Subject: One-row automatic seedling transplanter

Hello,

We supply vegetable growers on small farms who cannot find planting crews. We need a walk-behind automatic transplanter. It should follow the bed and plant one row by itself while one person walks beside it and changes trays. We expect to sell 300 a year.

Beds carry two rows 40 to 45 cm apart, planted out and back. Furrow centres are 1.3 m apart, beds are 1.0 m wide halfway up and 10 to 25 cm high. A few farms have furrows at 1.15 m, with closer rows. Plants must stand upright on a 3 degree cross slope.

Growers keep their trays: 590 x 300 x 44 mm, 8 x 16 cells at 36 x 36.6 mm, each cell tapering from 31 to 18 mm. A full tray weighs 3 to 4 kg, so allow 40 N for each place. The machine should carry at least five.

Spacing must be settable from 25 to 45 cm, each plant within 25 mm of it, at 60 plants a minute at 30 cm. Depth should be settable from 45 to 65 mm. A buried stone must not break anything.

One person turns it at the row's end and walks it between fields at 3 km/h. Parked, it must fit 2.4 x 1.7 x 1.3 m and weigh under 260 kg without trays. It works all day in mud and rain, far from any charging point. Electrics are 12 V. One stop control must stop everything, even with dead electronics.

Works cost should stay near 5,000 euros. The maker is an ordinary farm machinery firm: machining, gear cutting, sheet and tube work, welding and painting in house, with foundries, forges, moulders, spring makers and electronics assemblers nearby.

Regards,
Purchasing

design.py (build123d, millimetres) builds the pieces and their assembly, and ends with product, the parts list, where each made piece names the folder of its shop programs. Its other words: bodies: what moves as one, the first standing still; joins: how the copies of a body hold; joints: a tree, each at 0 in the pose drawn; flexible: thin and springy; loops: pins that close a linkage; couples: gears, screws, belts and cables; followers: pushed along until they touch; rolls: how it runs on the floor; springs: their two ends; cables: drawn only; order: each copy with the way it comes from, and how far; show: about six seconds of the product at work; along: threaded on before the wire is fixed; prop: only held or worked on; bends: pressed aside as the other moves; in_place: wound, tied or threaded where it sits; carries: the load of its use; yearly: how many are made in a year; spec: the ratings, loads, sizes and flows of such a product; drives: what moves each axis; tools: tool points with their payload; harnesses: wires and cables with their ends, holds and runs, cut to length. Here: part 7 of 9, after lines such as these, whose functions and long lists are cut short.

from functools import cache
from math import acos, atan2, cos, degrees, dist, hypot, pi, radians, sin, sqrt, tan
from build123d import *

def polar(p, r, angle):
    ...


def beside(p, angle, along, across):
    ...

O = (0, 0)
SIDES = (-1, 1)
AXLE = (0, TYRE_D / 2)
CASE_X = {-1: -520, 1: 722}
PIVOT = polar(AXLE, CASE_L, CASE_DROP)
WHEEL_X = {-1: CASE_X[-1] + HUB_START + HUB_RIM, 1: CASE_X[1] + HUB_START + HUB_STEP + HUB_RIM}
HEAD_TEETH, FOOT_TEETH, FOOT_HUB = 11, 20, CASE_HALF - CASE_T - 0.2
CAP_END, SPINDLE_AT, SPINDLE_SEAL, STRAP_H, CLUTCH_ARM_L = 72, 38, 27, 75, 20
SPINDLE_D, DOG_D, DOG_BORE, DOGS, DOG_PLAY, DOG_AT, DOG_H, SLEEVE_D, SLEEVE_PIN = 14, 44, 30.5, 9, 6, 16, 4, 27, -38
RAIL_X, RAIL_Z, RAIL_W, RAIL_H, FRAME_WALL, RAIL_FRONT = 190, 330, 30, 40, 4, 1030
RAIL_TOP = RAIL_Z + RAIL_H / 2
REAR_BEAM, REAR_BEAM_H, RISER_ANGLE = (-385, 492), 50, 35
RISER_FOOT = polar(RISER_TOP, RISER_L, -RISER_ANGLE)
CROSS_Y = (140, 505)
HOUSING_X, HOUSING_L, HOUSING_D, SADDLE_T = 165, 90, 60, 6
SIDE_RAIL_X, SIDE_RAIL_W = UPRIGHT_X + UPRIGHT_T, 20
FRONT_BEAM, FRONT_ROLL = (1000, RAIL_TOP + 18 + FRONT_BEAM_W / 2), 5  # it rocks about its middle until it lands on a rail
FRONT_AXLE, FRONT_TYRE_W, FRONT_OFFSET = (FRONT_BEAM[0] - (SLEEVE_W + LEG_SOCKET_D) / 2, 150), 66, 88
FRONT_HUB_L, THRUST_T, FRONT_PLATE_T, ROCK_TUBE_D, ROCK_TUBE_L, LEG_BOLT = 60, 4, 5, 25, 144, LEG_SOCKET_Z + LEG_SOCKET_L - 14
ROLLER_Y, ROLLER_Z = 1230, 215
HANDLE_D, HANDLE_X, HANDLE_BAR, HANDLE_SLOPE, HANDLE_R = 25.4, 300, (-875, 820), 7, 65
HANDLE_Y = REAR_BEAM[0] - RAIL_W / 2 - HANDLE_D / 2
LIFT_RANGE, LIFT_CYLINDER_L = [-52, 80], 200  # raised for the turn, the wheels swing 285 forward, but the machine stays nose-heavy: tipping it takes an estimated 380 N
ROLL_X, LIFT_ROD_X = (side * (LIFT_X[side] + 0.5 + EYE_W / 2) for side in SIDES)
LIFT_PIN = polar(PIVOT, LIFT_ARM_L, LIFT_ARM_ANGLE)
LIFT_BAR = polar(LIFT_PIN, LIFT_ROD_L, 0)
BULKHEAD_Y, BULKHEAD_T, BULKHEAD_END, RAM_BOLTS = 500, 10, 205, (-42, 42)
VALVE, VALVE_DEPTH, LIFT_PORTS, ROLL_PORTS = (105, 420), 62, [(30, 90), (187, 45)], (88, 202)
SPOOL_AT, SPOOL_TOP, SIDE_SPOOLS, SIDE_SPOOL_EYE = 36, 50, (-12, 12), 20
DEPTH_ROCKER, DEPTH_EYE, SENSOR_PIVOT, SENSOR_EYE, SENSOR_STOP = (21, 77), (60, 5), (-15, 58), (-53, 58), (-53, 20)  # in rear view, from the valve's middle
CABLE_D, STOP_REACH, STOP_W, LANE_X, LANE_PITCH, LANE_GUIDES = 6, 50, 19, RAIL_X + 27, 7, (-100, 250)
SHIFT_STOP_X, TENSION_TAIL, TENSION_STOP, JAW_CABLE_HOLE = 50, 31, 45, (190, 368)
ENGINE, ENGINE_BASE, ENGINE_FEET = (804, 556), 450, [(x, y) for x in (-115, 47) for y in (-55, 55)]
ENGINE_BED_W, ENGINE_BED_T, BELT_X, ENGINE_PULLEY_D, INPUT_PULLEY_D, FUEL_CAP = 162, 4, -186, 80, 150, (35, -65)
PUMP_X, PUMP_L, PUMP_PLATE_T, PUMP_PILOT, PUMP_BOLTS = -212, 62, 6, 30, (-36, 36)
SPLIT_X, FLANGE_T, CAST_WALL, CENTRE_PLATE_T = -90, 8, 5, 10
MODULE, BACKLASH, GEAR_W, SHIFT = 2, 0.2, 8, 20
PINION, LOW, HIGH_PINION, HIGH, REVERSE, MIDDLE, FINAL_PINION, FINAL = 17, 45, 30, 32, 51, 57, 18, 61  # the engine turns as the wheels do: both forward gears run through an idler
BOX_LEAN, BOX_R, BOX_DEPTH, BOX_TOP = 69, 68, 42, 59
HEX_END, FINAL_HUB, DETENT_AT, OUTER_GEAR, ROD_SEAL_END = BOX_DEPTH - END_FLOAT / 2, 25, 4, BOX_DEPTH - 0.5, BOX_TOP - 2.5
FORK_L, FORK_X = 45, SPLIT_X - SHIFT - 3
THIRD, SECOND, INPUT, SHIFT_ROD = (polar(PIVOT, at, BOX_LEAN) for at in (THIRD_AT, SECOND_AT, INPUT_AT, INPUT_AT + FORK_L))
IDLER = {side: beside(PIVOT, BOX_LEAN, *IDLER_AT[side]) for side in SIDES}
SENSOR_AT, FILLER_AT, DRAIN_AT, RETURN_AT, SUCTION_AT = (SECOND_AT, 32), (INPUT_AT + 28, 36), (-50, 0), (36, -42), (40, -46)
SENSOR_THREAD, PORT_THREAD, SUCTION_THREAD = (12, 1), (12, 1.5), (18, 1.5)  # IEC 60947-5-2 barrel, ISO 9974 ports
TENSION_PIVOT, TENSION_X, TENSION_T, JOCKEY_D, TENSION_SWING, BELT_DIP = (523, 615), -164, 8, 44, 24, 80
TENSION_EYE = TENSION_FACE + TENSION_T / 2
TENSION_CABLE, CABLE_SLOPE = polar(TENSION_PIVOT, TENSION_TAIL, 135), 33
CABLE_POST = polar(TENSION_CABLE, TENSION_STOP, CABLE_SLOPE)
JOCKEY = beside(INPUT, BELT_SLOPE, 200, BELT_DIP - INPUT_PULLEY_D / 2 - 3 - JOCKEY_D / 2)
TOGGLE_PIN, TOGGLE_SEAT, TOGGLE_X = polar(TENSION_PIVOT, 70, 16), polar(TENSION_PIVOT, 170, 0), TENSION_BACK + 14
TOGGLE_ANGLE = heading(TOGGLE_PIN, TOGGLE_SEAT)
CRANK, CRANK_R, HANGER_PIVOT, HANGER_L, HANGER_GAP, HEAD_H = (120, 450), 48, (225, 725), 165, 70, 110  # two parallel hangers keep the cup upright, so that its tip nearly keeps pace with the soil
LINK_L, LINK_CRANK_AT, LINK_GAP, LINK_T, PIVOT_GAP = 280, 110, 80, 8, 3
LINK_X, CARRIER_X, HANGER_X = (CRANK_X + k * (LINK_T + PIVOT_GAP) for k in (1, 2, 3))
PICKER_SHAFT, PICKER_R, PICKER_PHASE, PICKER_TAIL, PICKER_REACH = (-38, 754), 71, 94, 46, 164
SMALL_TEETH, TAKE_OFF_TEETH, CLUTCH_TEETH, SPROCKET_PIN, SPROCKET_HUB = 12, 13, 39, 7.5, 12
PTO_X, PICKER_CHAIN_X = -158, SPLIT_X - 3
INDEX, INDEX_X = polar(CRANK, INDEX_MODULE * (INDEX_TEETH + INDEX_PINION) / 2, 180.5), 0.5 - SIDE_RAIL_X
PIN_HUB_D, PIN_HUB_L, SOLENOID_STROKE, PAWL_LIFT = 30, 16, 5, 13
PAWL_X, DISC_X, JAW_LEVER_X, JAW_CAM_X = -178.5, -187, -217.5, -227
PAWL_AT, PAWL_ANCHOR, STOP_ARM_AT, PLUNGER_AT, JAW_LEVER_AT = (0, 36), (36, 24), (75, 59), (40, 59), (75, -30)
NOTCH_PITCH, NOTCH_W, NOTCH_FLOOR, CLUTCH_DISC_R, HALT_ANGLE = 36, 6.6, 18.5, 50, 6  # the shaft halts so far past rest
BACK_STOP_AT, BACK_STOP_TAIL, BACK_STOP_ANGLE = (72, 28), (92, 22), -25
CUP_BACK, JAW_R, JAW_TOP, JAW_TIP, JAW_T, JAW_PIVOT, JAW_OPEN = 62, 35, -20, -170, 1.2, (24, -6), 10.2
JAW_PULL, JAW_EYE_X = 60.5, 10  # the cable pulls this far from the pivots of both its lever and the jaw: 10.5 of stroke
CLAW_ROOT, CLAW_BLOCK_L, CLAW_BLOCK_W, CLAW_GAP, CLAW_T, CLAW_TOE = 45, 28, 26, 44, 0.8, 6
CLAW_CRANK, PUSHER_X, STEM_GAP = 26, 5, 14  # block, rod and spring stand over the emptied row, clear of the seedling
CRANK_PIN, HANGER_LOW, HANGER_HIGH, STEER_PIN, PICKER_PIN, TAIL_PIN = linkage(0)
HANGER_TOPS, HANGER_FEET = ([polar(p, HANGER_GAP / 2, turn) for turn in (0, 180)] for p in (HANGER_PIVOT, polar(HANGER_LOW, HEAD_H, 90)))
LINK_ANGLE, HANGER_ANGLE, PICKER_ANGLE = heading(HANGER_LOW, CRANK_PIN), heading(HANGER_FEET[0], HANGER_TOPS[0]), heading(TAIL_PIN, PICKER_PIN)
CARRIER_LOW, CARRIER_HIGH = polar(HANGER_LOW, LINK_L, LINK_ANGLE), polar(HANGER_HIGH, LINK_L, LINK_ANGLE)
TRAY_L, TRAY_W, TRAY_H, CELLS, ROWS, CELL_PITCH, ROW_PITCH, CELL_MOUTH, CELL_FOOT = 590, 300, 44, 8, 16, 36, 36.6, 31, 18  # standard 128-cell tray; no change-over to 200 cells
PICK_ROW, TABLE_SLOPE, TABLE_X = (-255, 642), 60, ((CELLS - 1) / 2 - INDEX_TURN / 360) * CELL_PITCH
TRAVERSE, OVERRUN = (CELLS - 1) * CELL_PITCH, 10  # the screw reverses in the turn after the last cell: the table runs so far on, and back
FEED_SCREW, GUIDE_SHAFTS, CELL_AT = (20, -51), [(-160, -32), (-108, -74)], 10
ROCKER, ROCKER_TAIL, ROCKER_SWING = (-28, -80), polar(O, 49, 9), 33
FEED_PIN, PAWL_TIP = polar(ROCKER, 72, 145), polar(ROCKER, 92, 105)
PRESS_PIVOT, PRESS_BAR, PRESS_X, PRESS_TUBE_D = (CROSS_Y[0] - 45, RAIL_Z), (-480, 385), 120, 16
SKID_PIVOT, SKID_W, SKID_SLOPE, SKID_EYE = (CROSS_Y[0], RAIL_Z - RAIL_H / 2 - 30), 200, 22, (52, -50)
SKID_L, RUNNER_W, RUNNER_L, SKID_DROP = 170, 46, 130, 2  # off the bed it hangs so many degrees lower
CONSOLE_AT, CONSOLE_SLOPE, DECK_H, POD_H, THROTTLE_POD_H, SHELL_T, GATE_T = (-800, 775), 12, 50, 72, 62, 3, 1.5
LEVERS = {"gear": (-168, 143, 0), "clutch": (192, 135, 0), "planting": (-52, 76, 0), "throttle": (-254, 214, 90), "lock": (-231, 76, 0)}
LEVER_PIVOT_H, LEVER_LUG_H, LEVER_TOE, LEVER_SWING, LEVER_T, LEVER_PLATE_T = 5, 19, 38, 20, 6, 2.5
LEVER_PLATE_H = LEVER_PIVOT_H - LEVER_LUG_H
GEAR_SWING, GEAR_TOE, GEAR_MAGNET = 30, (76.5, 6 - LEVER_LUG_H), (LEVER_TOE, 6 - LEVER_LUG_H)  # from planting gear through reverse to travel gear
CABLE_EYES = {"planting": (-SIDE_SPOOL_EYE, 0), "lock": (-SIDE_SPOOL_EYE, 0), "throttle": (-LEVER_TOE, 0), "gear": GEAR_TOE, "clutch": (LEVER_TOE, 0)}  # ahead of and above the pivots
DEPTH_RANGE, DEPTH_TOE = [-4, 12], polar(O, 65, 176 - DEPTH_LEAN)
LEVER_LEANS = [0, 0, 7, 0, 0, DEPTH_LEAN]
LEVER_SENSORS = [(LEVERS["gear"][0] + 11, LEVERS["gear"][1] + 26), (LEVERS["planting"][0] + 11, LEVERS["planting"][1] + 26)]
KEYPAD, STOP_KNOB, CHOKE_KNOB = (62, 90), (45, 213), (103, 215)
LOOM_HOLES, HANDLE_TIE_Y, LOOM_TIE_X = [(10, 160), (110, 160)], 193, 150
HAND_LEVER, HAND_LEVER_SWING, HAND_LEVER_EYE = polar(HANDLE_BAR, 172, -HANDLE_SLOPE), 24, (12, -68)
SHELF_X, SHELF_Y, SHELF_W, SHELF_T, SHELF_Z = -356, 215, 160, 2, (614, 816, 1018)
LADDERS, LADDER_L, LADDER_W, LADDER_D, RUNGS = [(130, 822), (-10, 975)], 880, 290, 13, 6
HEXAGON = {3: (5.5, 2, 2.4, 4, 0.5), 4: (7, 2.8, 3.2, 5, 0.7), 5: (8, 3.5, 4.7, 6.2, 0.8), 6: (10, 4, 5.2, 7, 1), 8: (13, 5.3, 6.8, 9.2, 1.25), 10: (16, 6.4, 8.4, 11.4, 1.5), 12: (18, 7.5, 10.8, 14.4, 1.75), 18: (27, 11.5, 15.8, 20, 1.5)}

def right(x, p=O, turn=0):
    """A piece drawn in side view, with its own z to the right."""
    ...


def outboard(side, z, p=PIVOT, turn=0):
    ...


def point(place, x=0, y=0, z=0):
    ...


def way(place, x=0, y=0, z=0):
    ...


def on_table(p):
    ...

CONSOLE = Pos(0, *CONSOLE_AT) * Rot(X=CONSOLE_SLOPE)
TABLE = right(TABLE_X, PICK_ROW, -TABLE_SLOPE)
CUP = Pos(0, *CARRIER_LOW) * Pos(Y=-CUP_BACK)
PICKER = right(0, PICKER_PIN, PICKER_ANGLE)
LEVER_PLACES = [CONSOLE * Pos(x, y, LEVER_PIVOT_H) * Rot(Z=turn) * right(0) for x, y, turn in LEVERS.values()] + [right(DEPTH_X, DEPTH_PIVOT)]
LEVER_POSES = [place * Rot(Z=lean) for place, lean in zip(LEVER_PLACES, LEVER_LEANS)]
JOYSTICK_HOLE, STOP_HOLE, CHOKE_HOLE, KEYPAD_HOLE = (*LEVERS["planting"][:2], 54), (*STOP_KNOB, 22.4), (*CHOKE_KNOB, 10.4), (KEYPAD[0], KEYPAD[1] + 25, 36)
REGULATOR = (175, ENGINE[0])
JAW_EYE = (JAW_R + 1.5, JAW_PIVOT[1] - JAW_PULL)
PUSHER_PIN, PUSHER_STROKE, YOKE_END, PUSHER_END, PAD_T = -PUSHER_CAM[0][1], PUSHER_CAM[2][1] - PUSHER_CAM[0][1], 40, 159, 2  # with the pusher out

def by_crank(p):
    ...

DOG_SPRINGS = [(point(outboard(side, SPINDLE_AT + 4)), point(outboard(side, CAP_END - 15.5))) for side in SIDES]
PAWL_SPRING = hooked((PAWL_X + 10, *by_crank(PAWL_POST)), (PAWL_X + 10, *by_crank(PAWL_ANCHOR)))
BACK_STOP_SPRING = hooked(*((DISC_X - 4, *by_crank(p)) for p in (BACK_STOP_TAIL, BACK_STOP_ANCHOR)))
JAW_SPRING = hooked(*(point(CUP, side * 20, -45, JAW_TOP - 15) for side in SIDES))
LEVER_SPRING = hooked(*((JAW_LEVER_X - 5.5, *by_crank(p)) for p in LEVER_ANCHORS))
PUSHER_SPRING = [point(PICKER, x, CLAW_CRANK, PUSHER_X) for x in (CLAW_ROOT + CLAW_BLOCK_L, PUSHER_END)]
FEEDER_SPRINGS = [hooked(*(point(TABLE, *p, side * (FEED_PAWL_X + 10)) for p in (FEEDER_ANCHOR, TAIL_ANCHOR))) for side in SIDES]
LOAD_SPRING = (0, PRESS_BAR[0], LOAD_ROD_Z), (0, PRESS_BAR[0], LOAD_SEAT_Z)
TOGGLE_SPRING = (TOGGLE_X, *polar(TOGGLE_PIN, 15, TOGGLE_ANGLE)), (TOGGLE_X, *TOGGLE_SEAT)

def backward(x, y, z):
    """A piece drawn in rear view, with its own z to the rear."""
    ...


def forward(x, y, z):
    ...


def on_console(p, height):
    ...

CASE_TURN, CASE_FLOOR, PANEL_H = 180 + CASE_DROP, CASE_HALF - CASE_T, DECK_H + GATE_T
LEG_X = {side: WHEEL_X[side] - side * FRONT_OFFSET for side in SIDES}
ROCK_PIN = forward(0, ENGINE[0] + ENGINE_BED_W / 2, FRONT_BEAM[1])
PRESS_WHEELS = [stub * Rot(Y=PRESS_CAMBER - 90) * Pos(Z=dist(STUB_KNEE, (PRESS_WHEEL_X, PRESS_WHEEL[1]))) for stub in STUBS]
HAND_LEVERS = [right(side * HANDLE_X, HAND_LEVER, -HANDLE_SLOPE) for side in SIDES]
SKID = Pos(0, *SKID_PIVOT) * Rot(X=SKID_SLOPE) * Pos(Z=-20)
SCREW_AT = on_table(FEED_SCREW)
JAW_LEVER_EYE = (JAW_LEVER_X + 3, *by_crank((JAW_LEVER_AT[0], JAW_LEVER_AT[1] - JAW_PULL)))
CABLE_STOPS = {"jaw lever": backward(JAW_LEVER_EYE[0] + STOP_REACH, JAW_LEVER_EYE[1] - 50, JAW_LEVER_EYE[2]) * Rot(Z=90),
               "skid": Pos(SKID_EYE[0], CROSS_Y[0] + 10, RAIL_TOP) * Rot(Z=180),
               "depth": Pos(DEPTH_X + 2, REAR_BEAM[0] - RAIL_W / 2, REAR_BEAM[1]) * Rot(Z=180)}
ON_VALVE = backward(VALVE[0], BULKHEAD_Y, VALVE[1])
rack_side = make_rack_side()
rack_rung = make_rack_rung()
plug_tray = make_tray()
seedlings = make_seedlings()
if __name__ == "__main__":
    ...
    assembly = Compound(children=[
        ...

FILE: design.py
        *[forward(x + side * LADDER_W / 2, SHELF_Y + 10, z) * rack_side for x, z in LADDERS for side in SIDES],  # Rack side
        *[right(x - (LADDER_W - LADDER_D) / 2, (SHELF_Y + LADDER_L * (k + 1) / RUNGS, z)) * rack_rung for x, z in LADDERS for k in range(RUNGS)],  # Rack rung
        *[Pos(SHELF_X, SHELF_Y + TRAY_L / 2 + 2, z) * plug_tray for z in SHELF_Z[:2]],  # Plug tray
        *[Pos(SHELF_X, SHELF_Y + TRAY_L / 2 + 2, z + TRAY_H) * seedlings for z in SHELF_Z[:2]],  # Seedlings
    ])


def hinge(name, on, moves, place, axis=(1, 0, 0), **more):
    return {"name": name, "type": "hinge", "on": on, "moves": moves, "at": place, "axis": axis, **more}


def slide(name, on, moves, place, axis, travel, **more):
    return {"name": name, "type": "slide", "on": on, "moves": moves, "at": place, "axis": axis, "range": travel, **more}


def tapped(d, places, z0, z1):
    return [{"male": False, "d": d, "pitch": HEXAGON[d][4], "from": [*p, z0], "to": [*p, z1]} for p in places]


def screwed(d, length, pitch=None):
    return [{"male": True, "d": d, "pitch": pitch or HEXAGON[d][4], "from": [0, 0, 0], "to": [0, 0, -length]}]


def copies(name, first, last):
    return [f"{name}-{k}" for k in range(first, last + 1)]


def joined(how, these, those):
    """Each of these is joined to its share of those."""
    return [[copy, those[k * len(those) // len(these)], how] for k, copy in enumerate(these)]


def rings(*numbers):
    return [f"Bearing 608 {half}-{k}" for half in ("inner", "outer") for k in numbers]


def put(names, side=None, travel=60):
    return {"put": names, "from": side, "travel": travel} if side else {"put": names}


RIGHT, LEFT, FRONT, REAR, ABOVE, BELOW = (1, 0, 0), (-1, 0, 0), (0, 1, 0), (0, -1, 0), (0, 0, 1), (0, 0, -1)
NAMED_SIDES = [(-1, "left", 1), (1, "right", 2)]
LEVER_COPIES = dict(zip([*LEVERS, "depth"], ["Gear lever-1", *copies("Long lever", 1, 2), *copies("Short lever", 1, 2), "Depth lever-1"]))
BOSSES = [*copies("Link boss", 1, 4), *copies("Carrier boss", 1, 2), "Link boss-5"]
ENGINE_RPM, ENGINE_NM, ENGINE_PEAK_NM, OIL_MPA = 1800, 8.5, 11, 7
DRIVE_SHARE = 0.45  # of the geared engine torque: pump and losses leave 0.68, but the safety clutch slips first
WHEEL_GRIP_NM = 314  # beyond it a tyre slips: the rating of one side clutch and its chain
PLANT_RATIO = INPUT_PULLEY_D / ENGINE_PULLEY_D * LOW / PINION * CLUTCH_TEETH / TAKE_OFF_TEETH  # 14.9, and 103 to the wheels: with the solenoid held, a plant every half second and 192 mm


# Lift and level end at the strokes of their cylinders. Near the top of the lift the left case meets the swing stop, and the lift pushes the roll cylinder back over its port relief.
JOINTS = [
    slide("lift", "frame", "lift bar", (0, BULKHEAD_Y - 40, LIFT_PIN[1]), REAR, LIFT_RANGE),
    hinge("lift rod", "lift bar", "lift rod", (LIFT_ROD_X, *LIFT_BAR)),
    hinge("roll ram", "lift bar", "roll ram", (ROLL_X, *LIFT_BAR)),
    slide("level", "roll ram", "roll cylinder", (ROLL_X, LIFT_PIN[0] + 160, LIFT_PIN[1]), REAR, [-32, 32]),
    hinge("front axle", "frame", "front axle", point(ROCK_PIN, z=ROCK_TUBE_L - 10), FRONT, range=[-FRONT_ROLL, FRONT_ROLL], holds_by="load"),
    hinge("drive shaft", "frame", "drive shaft", (SPLIT_X, *PIVOT), LEFT),
    *[joint for side, name, k in NAMED_SIDES for joint in (
        hinge(f"{name} swing", "frame", f"{name} case", (side * (HOUSING_X + HOUSING_L / 2), *PIVOT)),
        hinge(f"{name} wheel", f"{name} case", f"{name} wheel", (CASE_X[side], *AXLE), LEFT),
        hinge(f"{name} side clutch", "drive shaft", f"{name} sprocket", (CASE_X[side], *PIVOT), LEFT, after={f"{name} hand lever": HAND_LEVER_SWING}, holds_by=[f"Dog collar-{k}", f"Head sprocket-{k}"]),
        hinge(f"{name} spindle", f"{name} case", f"{name} spindle", point(outboard(side, SPINDLE_AT, PIVOT, 90), 25), ABOVE),
        slide(f"{name} dog", "drive shaft", f"{name} dog", point(outboard(side, SPINDLE_AT - 8)), (side, 0, 0), [0, DOG_H + 1.6]),
        hinge(f"{name} hand lever", "frame", f"{name} hand lever", point(HAND_LEVERS[side > 0], 4, -30), LEFT, range=[0, HAND_LEVER_SWING], holds_by="hand"),
        hinge(f"{name} front wheel", "front axle", f"{name} front wheel", (WHEEL_X[side], *FRONT_AXLE), LEFT),
        hinge(f"{name} roller", "front axle", f"{name} roller", (LEG_X[side], ROLLER_Y, ROLLER_Z + 50), ABOVE))],
    hinge("third shaft", "frame", "third shaft", (SPLIT_X, *THIRD), LEFT),
    hinge("second shaft", "frame", "second shaft", (SPLIT_X, *SECOND), LEFT),
    *[hinge(f"{name} idler", "frame", f"{name} idler", (SPLIT_X + side * (OUTER_GEAR - GEAR_W / 2), *IDLER[side]), LEFT) for side, name in zip(SIDES, ("low", "high"))],
    hinge("engine", "frame", "engine shaft", (-145, *ENGINE), LEFT),
    slide("shift", "frame", "shift fork", (SPLIT_X, *SHIFT_ROD), RIGHT, [0, 2 * SHIFT]),
    hinge("sliding gear", "shift fork", "sliding gear", (FORK_X, *INPUT), LEFT),
    hinge("input shaft", "frame", "input shaft", (SPLIT_X - BOX_DEPTH - 4, *INPUT), LEFT),

    hinge("belt clutch", "frame", "tension arm", (TENSION_X - 3, *TENSION_PIVOT), LEFT, range=[0, TENSION_SWING]),
    hinge("jockey", "tension arm", "jockey", (BELT_X, *JOCKEY)),
    hinge("toggle", "tension arm", "toggle rod", (TOGGLE_X, *TOGGLE_PIN)),
    slide("solenoid", "frame", "plunger", (PAWL_X + 3, *by_crank((PLUNGER_AT[0], PLUNGER_AT[1] + 50))), ABOVE, [0, SOLENOID_STROKE]),
    hinge("stop arm", "frame", "stop arm", (PAWL_X + 3, *by_crank(STOP_ARM_AT)), LEFT),
    hinge("plant", "frame", "crank", (SPLIT_X, *CRANK), LEFT, after={"solenoid": SOLENOID_STROKE}),
    hinge("pawl", "crank", "pawl", (PAWL_X + 3, *by_crank(PAWL_AT)), range=[0, PAWL_LIFT]),
    hinge("back stop", "frame", "back stop", (DISC_X + 4, *by_crank(BACK_STOP_AT)), LEFT, range=[0, 5]),
    hinge("one-turn clutch", "crank", "clutch", (PTO_X, *CRANK), LEFT, after={"pawl": PAWL_LIFT}, holds_by=["Clutch pawl-1", "Ratchet-1"]),
    hinge("crank pin", "crank", "lower link", (LINK_X + 3, *CRANK_PIN)),
    *[hinge(name, "frame", name, (HANGER_X + 3, *p)) for name, p in zip(("hanger", "rear hanger"), HANGER_TOPS)],
    hinge("link head", "hanger", "link head", (HANGER_X + 3, *HANGER_FEET[0])),
    hinge("upper link", "link head", "upper link", (CARRIER_X + 3, *HANGER_HIGH)),
    hinge("carrier", "lower link", "carrier", (CARRIER_X + 3, *CARRIER_LOW)),
    hinge("jaw lever", "frame", "jaw lever", (JAW_LEVER_X + 3, *by_crank(JAW_LEVER_AT)), range=[0, JAW_OPEN]),
    *[hinge(f"{name} jaw", "carrier", f"{name} jaw", point(CUP, side * JAW_PIVOT[0], 0, JAW_PIVOT[1]), way(CUP, y=-side)) for side, name, _ in NAMED_SIDES],
    hinge("picker crank", "frame", "picker crank", (SPLIT_X, *PICKER_SHAFT), LEFT),
    hinge("picker", "picker crank", "picker", (LINK_X + 3, *PICKER_PIN)),
    hinge("steering link", "upper link", "steering link", (CARRIER_X + 3, *STEER_PIN)),
    slide("pusher", "picker", "pusher", point(PICKER, CLAW_ROOT + 15, CLAW_CRANK, PUSHER_X), way(PICKER, x=1), [-PUSHER_STROKE - 0.5, 0.5]),
    hinge("index", "frame", "index shaft", (-SIDE_RAIL_X - SIDE_RAIL_W / 2, *INDEX)),
    hinge("feed screw", "frame", "feed screw", (0, *SCREW_AT)),
    slide("traverse", "frame", "table", (TABLE_X, *on_table(GUIDE_SHAFTS[0])), LEFT, [TABLE_X + side * (TRAVERSE / 2 + OVERRUN) for side in SIDES]),
    hinge("row feed", "table", "feeder", point(TABLE, *ROCKER), LEFT, range=[0, ROCKER_SWING]),
    *[hinge(f"{name} feed pawl", "feeder", f"{name} feed pawl", point(TABLE, *FEED_PIN, side * 89), LEFT, range=[0, 30]) for side, name, _ in NAMED_SIDES],
    hinge("press arm", "frame", "press arm", (0, *PRESS_PIVOT), range=[-2.7, 2.7], holds_by="load"),
    *[hinge(f"{name} press wheel", "press arm", f"{name} press wheel", point(PRESS_WHEELS[k - 1]), way(PRESS_WHEELS[k - 1], z=1)) for _, name, k in NAMED_SIDES],
    hinge("bed sensor", "frame", "skid", (0, *SKID_PIVOT), LEFT, range=[-SKID_DROP, 14], holds_by="load"),
    hinge("depth rocker", "frame", "depth rocker", point(ON_VALVE, *DEPTH_ROCKER, SPOOL_AT - 6.5), FRONT),
    hinge("sensor lever", "depth rocker", "sensor lever", point(ON_VALVE, *SENSOR_PIVOT, SPOOL_AT), FRONT),
    slide("lift valve", "frame", "spool", point(ON_VALVE, 0, 14, SPOOL_AT), BELOW, [-3, 7.2]),  # shut at 1.5; further in, it lifts the machine
    *[slide(f"{name} valve", "frame", f"{name} spool", point(ON_VALVE, 22, z, STOP_REACH), LEFT, [-9.5, 7.5]) for name, z in zip(("raise", "lock"), SIDE_SPOOLS)],
    *[hinge(f"{name} lever", "frame", f"{name} lever", point(place), way(place, z=1), range={"gear": [0, GEAR_SWING], "clutch": [0, LEVER_SWING], "depth": DEPTH_RANGE}.get(name, [side * LEVER_SWING - LEVER_LEANS[k] for side in SIDES]),
            holds_by=[f"Friction washer-{k + 1}", copy])
      for k, (place, (name, copy)) in enumerate(zip(LEVER_PLACES, LEVER_COPIES.items()))],
]

LOOPS = [
    {"between": ["lift rod", "right case"], "at": (LIFT_ROD_X, *LIFT_PIN), "axis": RIGHT},
    {"between": ["roll cylinder", "left case"], "at": (ROLL_X, *LIFT_PIN), "axis": RIGHT},
    {"between": ["rear hanger", "link head"], "at": (HANGER_X + 3, *HANGER_FEET[1]), "axis": RIGHT},
    {"between": ["link head", "lower link"], "at": (CARRIER_X + 3, *HANGER_LOW), "axis": RIGHT},
    {"between": ["carrier", "upper link"], "at": (CARRIER_X + 3, *CARRIER_HIGH), "axis": RIGHT},
    {"between": ["steering link", "picker"], "at": (CARRIER_X + 3, *TAIL_PIN), "axis": RIGHT},
    {"between": ["stop arm", "plunger"], "at": (PAWL_X + 3, *by_crank(PLUNGER_AT)), "axis": RIGHT, "type": "slot", "along": FRONT},
    {"between": ["toggle rod", "frame"], "at": (TOGGLE_X, *polar(TOGGLE_SEAT, 3, TOGGLE_ANGLE)), "axis": RIGHT, "type": "slot", "along": (0, *polar(O, 1, TOGGLE_ANGLE))},
]

# The train in planting gear with all clutches in: belt, side and one-turn clutches and the sliding gear can each break it
# Power flows from the engine; the couples are counted from the planting shaft, back to it and on to the wheels
COUPLES = [
    {"follows": "second shaft", "drive": "plant", "ratio": CLUTCH_TEETH / TAKE_OFF_TEETH, "between": ["Take off sprocket-1", "Clutch sprocket-1"], "belt": "Planting chain-1"},
    {"follows": "third shaft", "drive": "second shaft", "ratio": -PINION / MIDDLE, "between": ["Middle gear-1", "Second pinion-1"]},
    {"follows": "drive shaft", "drive": "third shaft", "ratio": -FINAL_PINION / FINAL, "between": ["Final gear-1", "Final pinion-1"]},
    *[{"follows": f"{name} wheel", "drive": "drive shaft", "ratio": HEAD_TEETH / FOOT_TEETH, "between": [f"Foot sprocket-{k}", f"Head sprocket-{k}"], "belt": f"Wheel chain-{k}"} for _, name, k in NAMED_SIDES],
    {"follows": "low idler", "drive": "second shaft", "ratio": -LOW / PINION, "between": ["Idler-1", "Low gear-1"]},
    {"follows": "high idler", "drive": "second shaft", "ratio": -HIGH / PINION, "between": ["Idler-2", "High gear-1"]},
    {"follows": "sliding gear", "drive": "low idler", "ratio": -1, "between": ["Sliding gear-1", "Idler-1"]},
    {"follows": "input shaft", "drive": "sliding gear", "ratio": 1, "between": ["Input shaft-1", "Sliding gear-1"]},
    {"follows": "engine", "drive": "input shaft", "between": ["Engine pulley-1", "Input pulley-1"], "belt": "Belt-1"},
    {"follows": "picker crank", "drive": "plant", "ratio": 1, "between": ["Small sprocket-2", "Small sprocket-1"], "belt": "Picker chain-1"},
    {"follows": "feed screw", "drive": "index", "ratio": 1, "between": ["Small sprocket-3", "Index sprocket-1"], "belt": "Feed chain-1"},
    {"follows": "traverse", "drive": "feed screw", "ratio": CELL_PITCH / 360, "between": ["Follower nut-1", "Feed screw-1"], "unit": True},
    {"follows": "right jaw", "drive": "jaw lever", "ratio": 1, "cable": True},
    {"follows": "left jaw", "drive": "right jaw", "ratio": 1, "between": ["Jaw yoke-1", "Jaw yoke-2"]},
    {"follows": "shift", "drive": "gear lever", "ratio": 2 * SHIFT / GEAR_SWING, "cable": True},
    {"follows": "belt clutch", "drive": "clutch lever", "ratio": TENSION_SWING / LEVER_SWING, "cable": True},
    {"follows": "sensor lever", "drive": "bed sensor", "ratio": -SKID_EYE[1] / dist(SENSOR_PIVOT, SENSOR_EYE), "cable": True},
    {"follows": "depth rocker", "drive": "depth lever", "ratio": hypot(*DEPTH_TOE) / (DEPTH_ROCKER[1] - DEPTH_EYE[1]), "cable": True},  # about 30 mm of planting depth
    *[{"follows": f"{valve} valve", "drive": f"{name} lever", "ratio": radians(SIDE_SPOOL_EYE), "cable": True} for valve, name in (("raise", "planting"), ("lock", "lock"))],
    *[{"follows": f"{name} spindle", "drive": f"{name} hand lever", "ratio": 2, "cable": True} for _, name, _ in NAMED_SIDES],
]

FOLLOWERS = [
    {"joint": "jaw lever", "between": ["Cam roller-1", "Jaw cam-1"], "toward": -1},
    {"joint": "back stop", "between": ["Back stop-1", "Clutch disc-1"], "toward": 1},
    {"joint": "index", "between": ["Index pinion-1", "Index gear-1"], "pushed": True},
    {"joint": "row feed", "between": ["Cam roller-2", "Feed cam-1"], "toward": -1},
    {"joint": "pusher", "between": ["Pusher roller-1", "Pusher cam-1"], "toward": 1},
    {"joint": "lift valve", "between": ["Valve spool-1", "Sensor lever-1"], "toward": -1},
    *[{"joint": f"{name} dog", "between": [f"Dog collar-{k}", f"Clutch spindle-{k}"], "toward": -1} for _, name, k in NAMED_SIDES],
]

SPRUNG = [("Pawl spring-1", "pawl", "crank", PAWL_SPRING), ("Jaw spring-1", "left jaw", "right jaw", JAW_SPRING), ("Jaw spring-2", "jaw lever", "frame", LEVER_SPRING),
          ("Pusher spring-1", "picker", "pusher", PUSHER_SPRING), ("Load spring-1", "press arm", "frame", LOAD_SPRING), ("Toggle spring-1", "toggle rod", "frame", TOGGLE_SPRING),
          ("Pawl spring-2", "back stop", "frame", BACK_STOP_SPRING)]
for _, name, k in NAMED_SIDES:
    SPRUNG += [(f"Dog spring-{k}", f"{name} dog", "drive shaft", DOG_SPRINGS[k - 1]), (f"Feeder spring-{k}", "table", f"{name} feed pawl", FEEDER_SPRINGS[k - 1])]


def bowden(colour, *stations):
    """A control cable through points of the frame, or pairs (body, point)."""
    stations = [s if isinstance(s[0], str) else ("frame", s) for s in stations]
    legs = [Vector(b) - Vector(a) for (_, a), (_, b) in zip(stations, stations[1:])]
    ways = [(a / a.length ** 2 + b / b.length ** 2).normalized() for a, b in zip(legs[:1] + legs, legs + legs[-1:])]
    return {"d": CABLE_D, "finish": f"{colour} plastic", "through": [[body, p, tuple(along)] for (body, p), along in zip(stations, ways)]}


def from_lever(name):
    k = list(LEVERS).index(name)
    return [(f"{name} lever", point(LEVER_POSES[k], *CABLE_EYES[name])), *[point(LEVER_PLACES[k], CABLE_EYES[name][0], -down) for down in (30, 70)]]


def through(stop, *offsets):
    return [point(CABLE_STOPS[stop], 0, STOP_REACH, z) for z in offsets]


def lane(side, k, end=385):
    """Under the rear beam and forward along a rail."""
    x = side * (LANE_X + k * LANE_PITCH)
    return [(x, REAR_BEAM[0] + 35, 424), *[(x, y, RAIL_Z) for y in (LANE_GUIDES[0] - 50, LANE_GUIDES[0] - 10, end - 100, end)]]


def across(k, start=-110):
    return [(x, REAR_BEAM[0] + 20 - k * LANE_PITCH, 440) for x in (start, 170)]


def to_valve(body, x, y, z):
    """Round from the rail, through the valve's cable stop, to a point in the valve's rear view."""
    stop = BULKHEAD_END - VALVE[0]
    return [point(ON_VALVE, stop + 72, y - 42, z + 2), *[point(ON_VALVE, stop + out, y, z) for out in (30, 0)], (body, point(ON_VALVE, x, y, z))]


def side_clutch_cable(side, name, *loop):
    lever_at, head = HAND_LEVERS[side > 0], outboard(side, SPINDLE_AT - CLUTCH_ARM_L + 3, PIVOT, 90)
    return bowden(BLACK, (f"{name} hand lever", point(lever_at, *HAND_LEVER_EYE)), *[point(lever_at, x, HAND_LEVER_EYE[1]) for x in (30, 60)], (side * 282, -505, 650), (side * 266, -440, 480), *loop,
                  *[(f"{name} case", point(head, STRAP_H - 12, y)) for y in (80, 50)], (f"{name} spindle", point(head, STRAP_H - 7, 0, -3)))


# Each sheath is clamped at both ends by a threaded ferrule, which sets its length
# The throttle and choke cables work inside the engine, and so have no couples
BLACK, RED = "#1c1d1f", "#8c1c34"
CABLES = [
    bowden(RED, *from_lever("gear"), (-186, -560, 500), (-190, -470, 412), (-190, -396, 416), *across(3), *lane(1, 3), (270, 500, 350), (265, 505, 490), (205, 445, 610), *[(SHIFT_STOP_X + x, *SHIFT_ROD) for x in (50, 0)], ("shift fork", (SPLIT_X - SHIFT + 94, *SHIFT_ROD))),
    bowden(RED, *from_lever("lock"), (-218, -570, 490), (-200, -470, 404), (-198, -390, 408), *across(2), *lane(1, 2), *to_valve("lock spool", 55, SIDE_SPOOLS[1], STOP_REACH)),
    bowden(BLACK, *from_lever("planting"), (-40, -570, 560), (-30, -440, 458), *across(0, 40), *lane(1, 0), *to_valve("raise spool", 55, SIDE_SPOOLS[0], STOP_REACH)),
    bowden(BLACK, ("depth lever", point(LEVER_POSES[5], *DEPTH_TOE)), *through("depth", 10, -30), (-350, -430, 400), (-290, -388, 395), *across(1), *lane(1, 1), *to_valve("depth rocker", *DEPTH_EYE, SPOOL_AT - 6.5)),
    bowden(BLACK, *from_lever("clutch"), (225, -520, 490), *lane(1, 4), (280, 500, 350), (278, 505, 490), (230, 560, 620), (100, 625, 660), (-80, 620, 692), (-142, 600, 692),
           *[(TENSION_EYE, *polar(CABLE_POST, out, CABLE_SLOPE)) for out in (25, 0)], ("tension arm", (TENSION_EYE, *TENSION_CABLE))),
    bowden(BLACK, *from_lever("throttle"), (-222, -480, 500), *lane(-1, 0), (-210, 500, 375), (-160, 610, 430), (-132, 700, 462), (-130, 724, 505), (-128, 728, 565), (-100, ENGINE[0] - 72, 600)),
    bowden(BLACK, *[point(on_console(CHOKE_KNOB, h)) for h in (PANEL_H - 16, -10, -60)], (215, -480, 500), *lane(1, 5), (250, 620, 345), (230, 740, 520), *[(x, ENGINE[0] + 100, ENGINE_BASE + 220) for x in (150, 110)]),
    side_clutch_cable(-1, "left", *lane(-1, 1), (-320, 440, 380), (-360, 470, 530), (-440, 475, 560), (-505, 450, 505)),
    side_clutch_cable(1, "right", *lane(1, 6, 100), (340, 190, 350), (620, 195, 440)),
    bowden(BLACK, ("jaw lever", JAW_LEVER_EYE), *through("jaw lever", -10, 25), (-180, 75, 376), (-138, 120, 368), *[(x, *JAW_CABLE_HOLE) for x in (-100, -70, 10)], (75, 170, 430),
           ("lower link", (105, *polar(HANGER_LOW, LINK_L / 2, LINK_ANGLE))), *[(body, point(CUP, x, *JAW_EYE)) for body, x in (("carrier", 70), ("carrier", 42), ("right jaw", JAW_EYE_X))]),
    bowden(BLACK, ("skid", point(SKID, *SKID_EYE, 2)), *through("skid", -10, 30), (56, 150, 425), (58, 250, 375), (52, 400, 352),
           *[("depth rocker", point(ON_VALVE, SENSOR_STOP[0], SENSOR_STOP[1] - down, SPOOL_AT + 4.5)) for down in (25, 0)],
           ("sensor lever", point(ON_VALVE, *SENSOR_EYE, SPOOL_AT + 3))),
]


def tie(copy, place, along):
    return {"tie": copy, "at": place, "along": along}


def loom_ties(side, off):
    """From the lever plate along the handle, the riser and the rail; the loom's middle lies off from the tubes."""
    k, x = 1 + (side > 0), side * RAIL_X
    return {"tie bar": tie("Handle tie-1", point(CONSOLE, side * LOOM_TIE_X, HANDLE_TIE_Y, LEVER_PLATE_H - LEVER_PLATE_T - 25 - off), (side, 0, 0)),
            "leg": tie("Handle-1", (side * HANDLE_X, HANDLE_Y - HANDLE_D / 2 - off, 640), BELOW),
            "beam": tie("Rear beam-1", (side * 250, REAR_BEAM[0] - RAIL_W / 2 - off, REAR_BEAM[1] + 10), (-side, 0, 0)),
            "riser": tie(f"Riser-{k}", (x, *beside(RISER_FOOT, -RISER_ANGLE, -170, RAIL_H / 2 + off)), (0, *polar(O, 1, -RISER_ANGLE))),
            "rail": tie(f"Rail-{k}", (x, -85, RAIL_TOP + off), FRONT)}


def loom(side, along_rail):
    behind_leg = [(side * x, HANDLE_Y + y, z) for x, y, z in ((HANDLE_X, -19, 580), (282, -19, 525))]
    over_beam = [(side * (RAIL_X + x), REAR_BEAM[0] + y, REAR_BEAM[1] + REAR_BEAM_H / 2 + 6) for x, y in ((16, -20), (0, 12))]
    return {"via": ["tie bar", 315, "leg", 180, *behind_leg, "beam", 215, *over_beam, "riser", 215, "rail", along_rail, "fork"], "cover": "sleeve"}


def hose(name, start, end, length, *points, d=9, bore=5, after="Roll cylinder-1"):
    """Each end is (copy, place, the way out)."""
    return {"name": name, "ends": {key: {"on": copy, "by": "fitting", "at": place, "out": out} for key, (copy, place, out) in zip("ab", (start, end))},
            "runs": [["a", length, *points, "b"]], "cables": [{"kind": f"black hydraulic hose {d}x{bore}", "d": d, "from": "a", "to": "b"}], "after": after}


def valve_port(x, z):
    return "Valve block-1", (VALVE[0] + x, BULKHEAD_Y - VALVE_DEPTH, VALVE[1] + z), REAR


def roll_hose(k, to_tie, to_cylinder):
    """Tied to the cross tube, clear of the bed; its free loop follows the lift."""
    under = (105 + 24 * k, 390, 350), (30, 415, 335 - 20 * k)
    loop = (-155, 470, 385), (-230, 455 + 30 * k, 480), (-235, ROLL_ENDS[k][1][1], 610)
    return {**hose(f"Roll hose {k + 1}", valve_port(24 * k, -14), ROLL_ENDS[k], to_tie, *under, "tube", to_cylinder, *loop),
            "holds": {"tube": tie("Cross tube-2", (-95 - 8 * k, CROSS_Y[1] - RAIL_W / 2 - 4.7, RAIL_Z + 8 - 16 * k), LEFT)}}


OIL_ENDS = [(copy, (SPLIT_X + side * (BOX_TOP + 20), *beside(PIVOT, BOX_LEAN, *p)), (side, 0, 0)) for copy, side, p in (("Hose adaptor-1", 1, RETURN_AT), ("Suction adaptor-1", -1, SUCTION_AT))]
PUMP_ENDS = [("Pump-1", (PUMP_X - PUMP_L + 14, ENGINE[0] + y, ENGINE[1] - 26), BELOW) for y in (12, -10)]
ROLL_ENDS = [("Roll cylinder-1", (ROLL_X, LIFT_PIN[0] + y, LIFT_PIN[1] + 28), ABOVE) for y in ROLL_PORTS]
LIFT_ENDS = [("Lift cylinder-1", point(port, 38), way(port, 1)) for z, turn in LIFT_PORTS for port in [backward(0, BULKHEAD_Y - z, LIFT_PIN[1]) * Rot(Z=turn)]]
LOOM_WAYS = [[point(on_console(p, LEVER_PLATE_H + h)) for h in (14, -14)] for p in LOOM_HOLES]
HARNESSES = [
    {"name": "Main loom", "after": "Lever cap-1",
     "ends": {"supply": {"board": "Controller-1", "ref": "J1"}, "speed": {"board": "Controller-1", "ref": "J3"},
              "stop": {"on": "Stop switch-1", "by": "spade 4.8", "at": point(on_console(STOP_KNOB, DECK_H - 25), 0, -15), "out": way(CONSOLE, y=-1), "row": RIGHT, "pitch": 10},
              "sensor": {"on": "Speed sensor-1", "by": "M12 4", "at": (SPLIT_X + BOX_TOP + 22, *beside(PIVOT, BOX_LEAN, *SENSOR_AT)), "out": RIGHT},
              "regulator": {"on": "Regulator-1", "by": "Superseal 2", "at": (REGULATOR[0] + 22, REGULATOR[1], ENGINE_BASE + 15), "out": RIGHT, "row": FRONT},
              "ignition": {"on": "Engine-1", "by": "Deutsch 2", "at": (-20, ENGINE[0] + 85, 505), "out": FRONT, "row": RIGHT}},
     "holds": {**loom_ties(1, 4), "plate": {"at": LOOM_WAYS[1][0], "along": way(CONSOLE, z=-1)},
               "fork": tie("Rail-2", (RAIL_X, 220, RAIL_TOP + 4), FRONT), "front": tie("Rail-2", (RAIL_X, 600, RAIL_TOP + 4), FRONT),
               "bed": tie("Rail-2", (RAIL_X - RAIL_W / 2 - 3, ENGINE[0], RAIL_Z), FRONT)},
     "runs": [["supply", 60, "plate"], ["speed", 70, "plate"], ["stop", 120, "plate"], ["plate", 90, LOOM_WAYS[1][1], "tie bar"], loom(1, 315),
              {"via": ["fork", 335, (160, 270, 470), "sensor"], "cover": "sleeve"}, {"via": ["fork", 390, "front", 300, (275, 740, 420), "regulator"], "cover": "sleeve"},
              {"via": ["front", 215, (166, 680, 354), "bed", 380, (145, 905, 340), (70, 945, 445), "ignition"], "cover": "sleeve"}],
     "wires": [["+12V", "supply.1", "regulator.1", "0.75 mm2 red", 1.7], ["GND", "supply.2", "regulator.2", "0.75 mm2 black", 1.7],
               ["+5V", "speed.1", "sensor.1", "AWG22 brown", 0.01], ["SPEED", "speed.2", "sensor.4", "AWG22 black"], ["GND", "speed.3", "sensor.3", "AWG22 blue", 0.01],
               ["IGNITION", "stop.1", "ignition.1", "0.75 mm2 yellow", 0.5], ["ENGINE GROUND", "stop.2", "ignition.2", "0.75 mm2 grey", 0.5]]},
    {"name": "Solenoid loom", "after": "Lever cap-1",
     "ends": {"board": {"board": "Controller-1", "ref": "J2"},
              "coil": {"on": "Solenoid-1", "by": "Superseal 2", "at": (PAWL_X - 8, *by_crank((PLUNGER_AT[0] - 18, PLUNGER_AT[1] + 75))), "out": REAR, "row": RIGHT}},
     "holds": {**loom_ties(-1, 2.2), "fork": tie("Rail-1", (-RAIL_X, 0, RAIL_TOP + 2.2), FRONT)},
     "runs": [["board", 255, *LOOM_WAYS[0], "tie bar"], loom(-1, 90), {"via": ["fork", 300, (-RAIL_X, 25, 460), "coil"], "cover": "sleeve"}],
     "wires": [["COIL-", "board.1", "coil.1", "AWG22 violet", 1.5], ["COIL+", "board.2", "coil.2", "AWG22 red", 1.5]]},
    {"name": "Lever sensor leads", "after": "Grommet-1",
     "ends": {"board": {"board": "Controller-1", "ref": "J5"},
              **{name: {"on": f"Lever sensor-{k}", "by": "lead", "at": point(on_console(p, LEVER_PLATE_H + 4), 5, 13), "out": RIGHT, "row": way(CONSOLE, y=1), "pitch": 2}
                 for k, name, p in zip((1, 2), ("gear", "planting"), LEVER_SENSORS)}},
     "holds": {"join": {"by": "tape", "on": "Lever plate-1", "at": point(on_console((-10, 100), LEVER_PLATE_H + 3)), "along": way(CONSOLE, y=-1)},
               "bend": {"by": "tape", "on": "Lever plate-1", "at": point(on_console((-60, 150), LEVER_PLATE_H + 2)), "along": RIGHT}},
     "runs": [["gear", 105, "bend", 85, "join"], ["planting", 35, "join"], ["join", 55, "board"]],
     "wires": [[net, f"board.{3 * k + pin}", f"{name}.{pin}", f"AWG26 {colour}", 0.005] for k, (name, signal) in enumerate((("gear", "GEAR"), ("planting", "PLANT")))
               for pin, net, colour in ((1, "+5V", "brown"), (2, signal, "white"), (3, "GND", "blue"))]},
    {"name": "Key panel lead", "after": "Lever cap-1",
     "ends": {"board": {"board": "Controller-1", "ref": "J4"},
              "panel": {"on": "Keypad-1", "by": "JST XH 4", "at": point(on_console(KEYPAD_HOLE[:2], PANEL_H - 8)), "out": way(CONSOLE, z=-1), "row": RIGHT}},
     "runs": [["board", 105, "panel"]],
     "wires": [[net, f"board.{pin}", f"panel.{pin}", f"AWG26 {colour}", 0.04] for pin, (net, colour) in enumerate((("+5V", "red"), ("TX", "yellow"), ("RX", "white"), ("GND", "black")), 1)]},
    {"name": "Lighting coil lead", "after": "Belt guard-1",
     "ends": {"coil": {"on": "Engine-1", "by": "lead", "at": (20, ENGINE[0] + 85, 510), "out": FRONT, "row": RIGHT, "pitch": 3},
              "regulator": {"on": "Regulator-1", "by": "spade 6.3", "at": (REGULATOR[0], REGULATOR[1] + 28, ENGINE_BASE + 17), "out": FRONT, "row": RIGHT, "pitch": 12}},
     "runs": [{"via": ["coil", 235, (100, ENGINE[0] + 125, 490), "regulator"], "cover": "sleeve"}],
     "wires": [[f"AC{pin}", f"coil.{pin}", f"regulator.{pin}", "1.5 mm2 yellow", 3.3] for pin in (1, 2)]},
    hose("Suction hose", OIL_ENDS[1], PUMP_ENDS[1], 530, (-250, 450, 420), (-262, 600, 425), (-262, 735, 440), d=16, bore=10, after="Pump-1"),  # 2.7 l/min at 0.6 m/s
    hose("Pressure hose", PUMP_ENDS[0], ("Valve block-1", (VALVE[0], BULKHEAD_Y, VALVE[1]), FRONT), 710, (-264, 790, 410), (-230, 690, 368), (-120, 655, 368), (70, 610, 410), after="Pump-1"),
    hose("Return hose", valve_port(-24, -14), OIL_ENDS[0], 124),
    hose("Lift hose", valve_port(-24, 14), LIFT_ENDS[0], 305, (55, 385, 500), (20, 410, 590)),
    hose("Lowering hose", valve_port(0, 14), LIFT_ENDS[1], 222),
    roll_hose(0, 325, 540),
    roll_hose(1, 360, 505),
]

SHOW = [{"move": {"lift": -45}, "seconds": 1}, {"move": {"lift": -22, "level": 20}, "seconds": 0.7}, {"move": {"lift": 0, "level": 0, "bed sensor": 4}, "seconds": 0.7},
        {"move": {"solenoid": SOLENOID_STROKE}, "seconds": 0.2}, {"move": {"plant": (CELLS - 1) * 360 + 2 * HALT_ANGLE}, "seconds": 5, "steady": True}]

product = {
    "name": "Automatic seedling transplanter",
    "yearly": 300,
    "pieces": {
        "Rail": {"folder": "rail", "material": "mild steel S235", "finish": "#e3dfd0 paint"},
        "Riser": {"folder": "riser", "material": "mild steel S235", "finish": "#e3dfd0 paint"},
        "Cross tube": {"folder": "cross_tube", "material": "mild steel S235", "finish": "#e3dfd0 paint"},
        "Rear beam": {"folder": "rear_beam", "material": "mild steel S235", "finish": "#e3dfd0 paint"},
        "Front beam": {"folder": "front_beam", "material": "mild steel S235", "finish": "#e3dfd0 paint"},
        "Bumper": {"folder": "bumper", "material": "mild steel S235", "finish": "#e3dfd0 paint"},
        "Table lug": {"folder": "table_lug", "material": "mild steel S235", "finish": "#e3dfd0 paint"},
        "Handle bracket": {"folder": "handle_bracket", "material": "mild steel S235", "finish": "#e3dfd0 paint"},
        "Saddle": {"folder": "saddle", "material": "mild steel S235", "finish": "#e3dfd0 paint"},
        "Swing stop": {"folder": "swing_stop", "material": "structural steel S355", "finish": "#e3dfd0 paint"},
        "Pivot housing": {"folder": "pivot_housing", "material": "mild steel S235", "finish": "#e3dfd0 paint"},
        "Centre plate": {"folder": "centre_plate", "material": "structural steel S355", "finish": "#e3dfd0 paint"},
        "Bulkhead": {"folder": "bulkhead", "material": "structural steel S355", "finish": "#e3dfd0 paint"},
        "Hanger post": {"folder": "hanger_post", "material": "mild steel S235", "finish": "#e3dfd0 paint"},
        "Tension post": {"folder": "tension_post", "material": "mild steel S235", "finish": "#e3dfd0 paint"},
        "Clutch bracket": {"folder": "clutch_bracket", "material": "mild steel S235", "finish": "#e3dfd0 paint"},
        "Stop arm post": {"folder": "stop_arm_post", "material": "mild steel S235", "finish": "#e3dfd0 paint"},
        "Engine bed": {"folder": "engine_bed", "material": "mild steel S235", "finish": "#e3dfd0 paint"},
        "Pivot lug": {"folder": "pivot_lug", "material": "mild steel S235", "finish": "#e3dfd0 paint"},
        "Load bracket": {"folder": "load_bracket", "material": "mild steel S235", "finish": "#e3dfd0 paint"},
        "Socket": {"folder": "socket", "material": "mild steel S235", "finish": "#e3dfd0 paint"},
        "Rear stay": {"folder": "rear_stay", "material": "mild steel S235", "finish": "#e3dfd0 paint"},
        "Hood stay": {"folder": "hood_stay", "material": "mild steel S235", "finish": "#e3dfd0 paint"},
        "Cable stop": {"folder": "cable_stop", "material": "mild steel S235", "finish": "#e3dfd0 paint"},
        "Shift stop": {"folder": "shift_stop", "material": "mild steel S235", "finish": "#e3dfd0 paint"},
        "Cable post": {"folder": "cable_post", "material": "mild steel S235", "finish": "#e3dfd0 paint"},
        "Cable guide": {"folder": "cable_guide", "material": "mild steel S235", "finish": "#e3dfd0 paint"},
        "Swing bush": {"bought": "wrapped bronze bush 45 x 50 x 25", "finish": "bronze", "material": "phosphor bronze", "grams": 75},
        "Side rail": {"folder": "side_rail", "material": "mild steel S235", "finish": "#e3dfd0 paint"},
        "Chain guard": {"folder": "chain_guard", "material": "steel DC01", "finish": "#e3dfd0 paint"},
        "Chain cover": {"folder": "chain_cover", "material": "steel DC01", "finish": "#e3dfd0 paint"},
        "Chain cover end": {"folder": "chain_cover_end", "material": "mild steel S235", "finish": "#e3dfd0 paint"},
        "Chain cover stay": {"folder": "chain_cover_stay", "material": "mild steel S235", "finish": "#e3dfd0 paint"},
        "Bush": {"bought": "sintered bronze bush 15 x 19 x 10", "finish": "bronze", "material": "sintered bronze", "grams": 8},
        "Long bush": {"bought": "sintered bronze bush 15 x 19 x 20", "finish": "bronze", "material": "sintered bronze", "grams": 16},
        "Index guard": {"folder": "index_guard", "material": "steel DC01", "finish": "#e3dfd0 paint"},
        "Left gearbox": {"folder": "left_gearbox", "material": "aluminium A356", "finish": "aluminium"},
        "Right gearbox": {"folder": "right_gearbox", "material": "aluminium A356", "finish": "aluminium"},
        "Bearing 6002 inner": {"bought": "BEARING 6002"},
        "Bearing 6002 outer": {"bought": "BEARING 6002"},
        "Bearing 6005 inner": {"bought": "BEARING 6005"},
        "Bearing 6005 outer": {"bought": "BEARING 6005"},
        "Shaft seal": {"bought": "rotary shaft seal 15 x 26 x 7 NBR", "finish": "black rubber", "material": "rubber NBR", "grams": 6},
        "Axle seal": {"bought": "rotary shaft seal 25 x 40 x 4.5 NBR", "finish": "black rubber", "material": "rubber NBR", "grams": 10},
        "End cover": {"bought": "sealing end cover 26 x 6.5 NBR", "finish": "black rubber", "material": "rubber NBR", "grams": 5},
        "Output sleeve": {"folder": "output_sleeve", "material": "steel C45", "finish": "steel"},
        "Third shaft": {"folder": "third_shaft", "material": "steel C45", "finish": "steel"},
        "Second shaft": {"folder": "second_shaft", "material": "steel C45", "finish": "steel"},
        "Input shaft": {"folder": "input_shaft", "material": "steel C45", "finish": "steel"},
        "Sliding gear": {"folder": "sliding_gear", "material": "case-hardening steel 16MnCr5", "finish": "steel"},
        "Reverse gear": {"folder": "reverse_gear", "material": "case-hardening steel 16MnCr5", "finish": "steel"},
        "Low gear": {"folder": "low_gear", "material": "case-hardening steel 16MnCr5", "finish": "steel"},
        "Second pinion": {"folder": "second_pinion", "material": "case-hardening steel 16MnCr5", "finish": "steel"},
        "High gear": {"folder": "high_gear", "material": "case-hardening steel 16MnCr5", "finish": "steel"},
        "Middle gear": {"folder": "middle_gear", "material": "case-hardening steel 16MnCr5", "finish": "steel"},
        "Final pinion": {"folder": "final_pinion", "material": "case-hardening steel 16MnCr5", "finish": "steel"},
        "Final gear": {"folder": "final_gear", "material": "case-hardening steel 16MnCr5", "finish": "steel"},
        "Hex spacer": {"folder": "hex_spacer", "material": "mild steel S235", "finish": "steel"},
        "Idler": {"folder": "idler", "material": "case-hardening steel 16MnCr5", "finish": "steel"},
        "Needle cage": {"bought": "needle roller and cage bearing K 14 x 18 x 8", "finish": "steel", "grams": 4},
        "Idler pin": {"folder": "idler_pin", "material": "case-hardening steel 16MnCr5", "finish": "steel"},
        "Shift rod": {"folder": "shift_rod", "material": "stainless steel 303", "finish": "steel"},
        "Rod sleeve": {"folder": "rod_sleeve", "material": "brass C360", "finish": "brass"},
        "Ball plunger": {"bought": "spring ball plunger M6 x 14, ball 3.5, 25 N", "finish": "blackened steel", "grams": 2, "threads": [{"male": True, "d": 6, "pitch": 1, "from": [0, 0, 19.3], "to": [0, 0, 5.3]}]},
        "Rod bush": {"bought": "sintered bronze bush 10 x 16 x 10", "finish": "bronze", "material": "sintered bronze", "grams": 8},
        "Rod seal": {"bought": "U-cup rod seal 10 x 16 x 4 NBR", "finish": "black rubber", "material": "rubber NBR", "grams": 1},
        "Shift fork": {"folder": "shift_fork", "material": "aluminium 7075-T6", "finish": "aluminium"},
        "Spring pin 4x24": {"bought": "slotted spring pin ISO 8752 4 x 24", "finish": "blackened steel", "grams": 2},
        "Dowel 5x14": {"bought": "ISO2338 5x14"},
        "Bolt M6x16": {"bought": "ISO4017 M6x16"},
        "Bolt M6x25": {"bought": "ISO4017 M6x25"},

        "Oil plug": {"bought": "oil filler plug M12 x 1.5 with breather", "finish": "zinc steel", "grams": 20, "threads": screwed(12, 12, PORT_THREAD[1])},
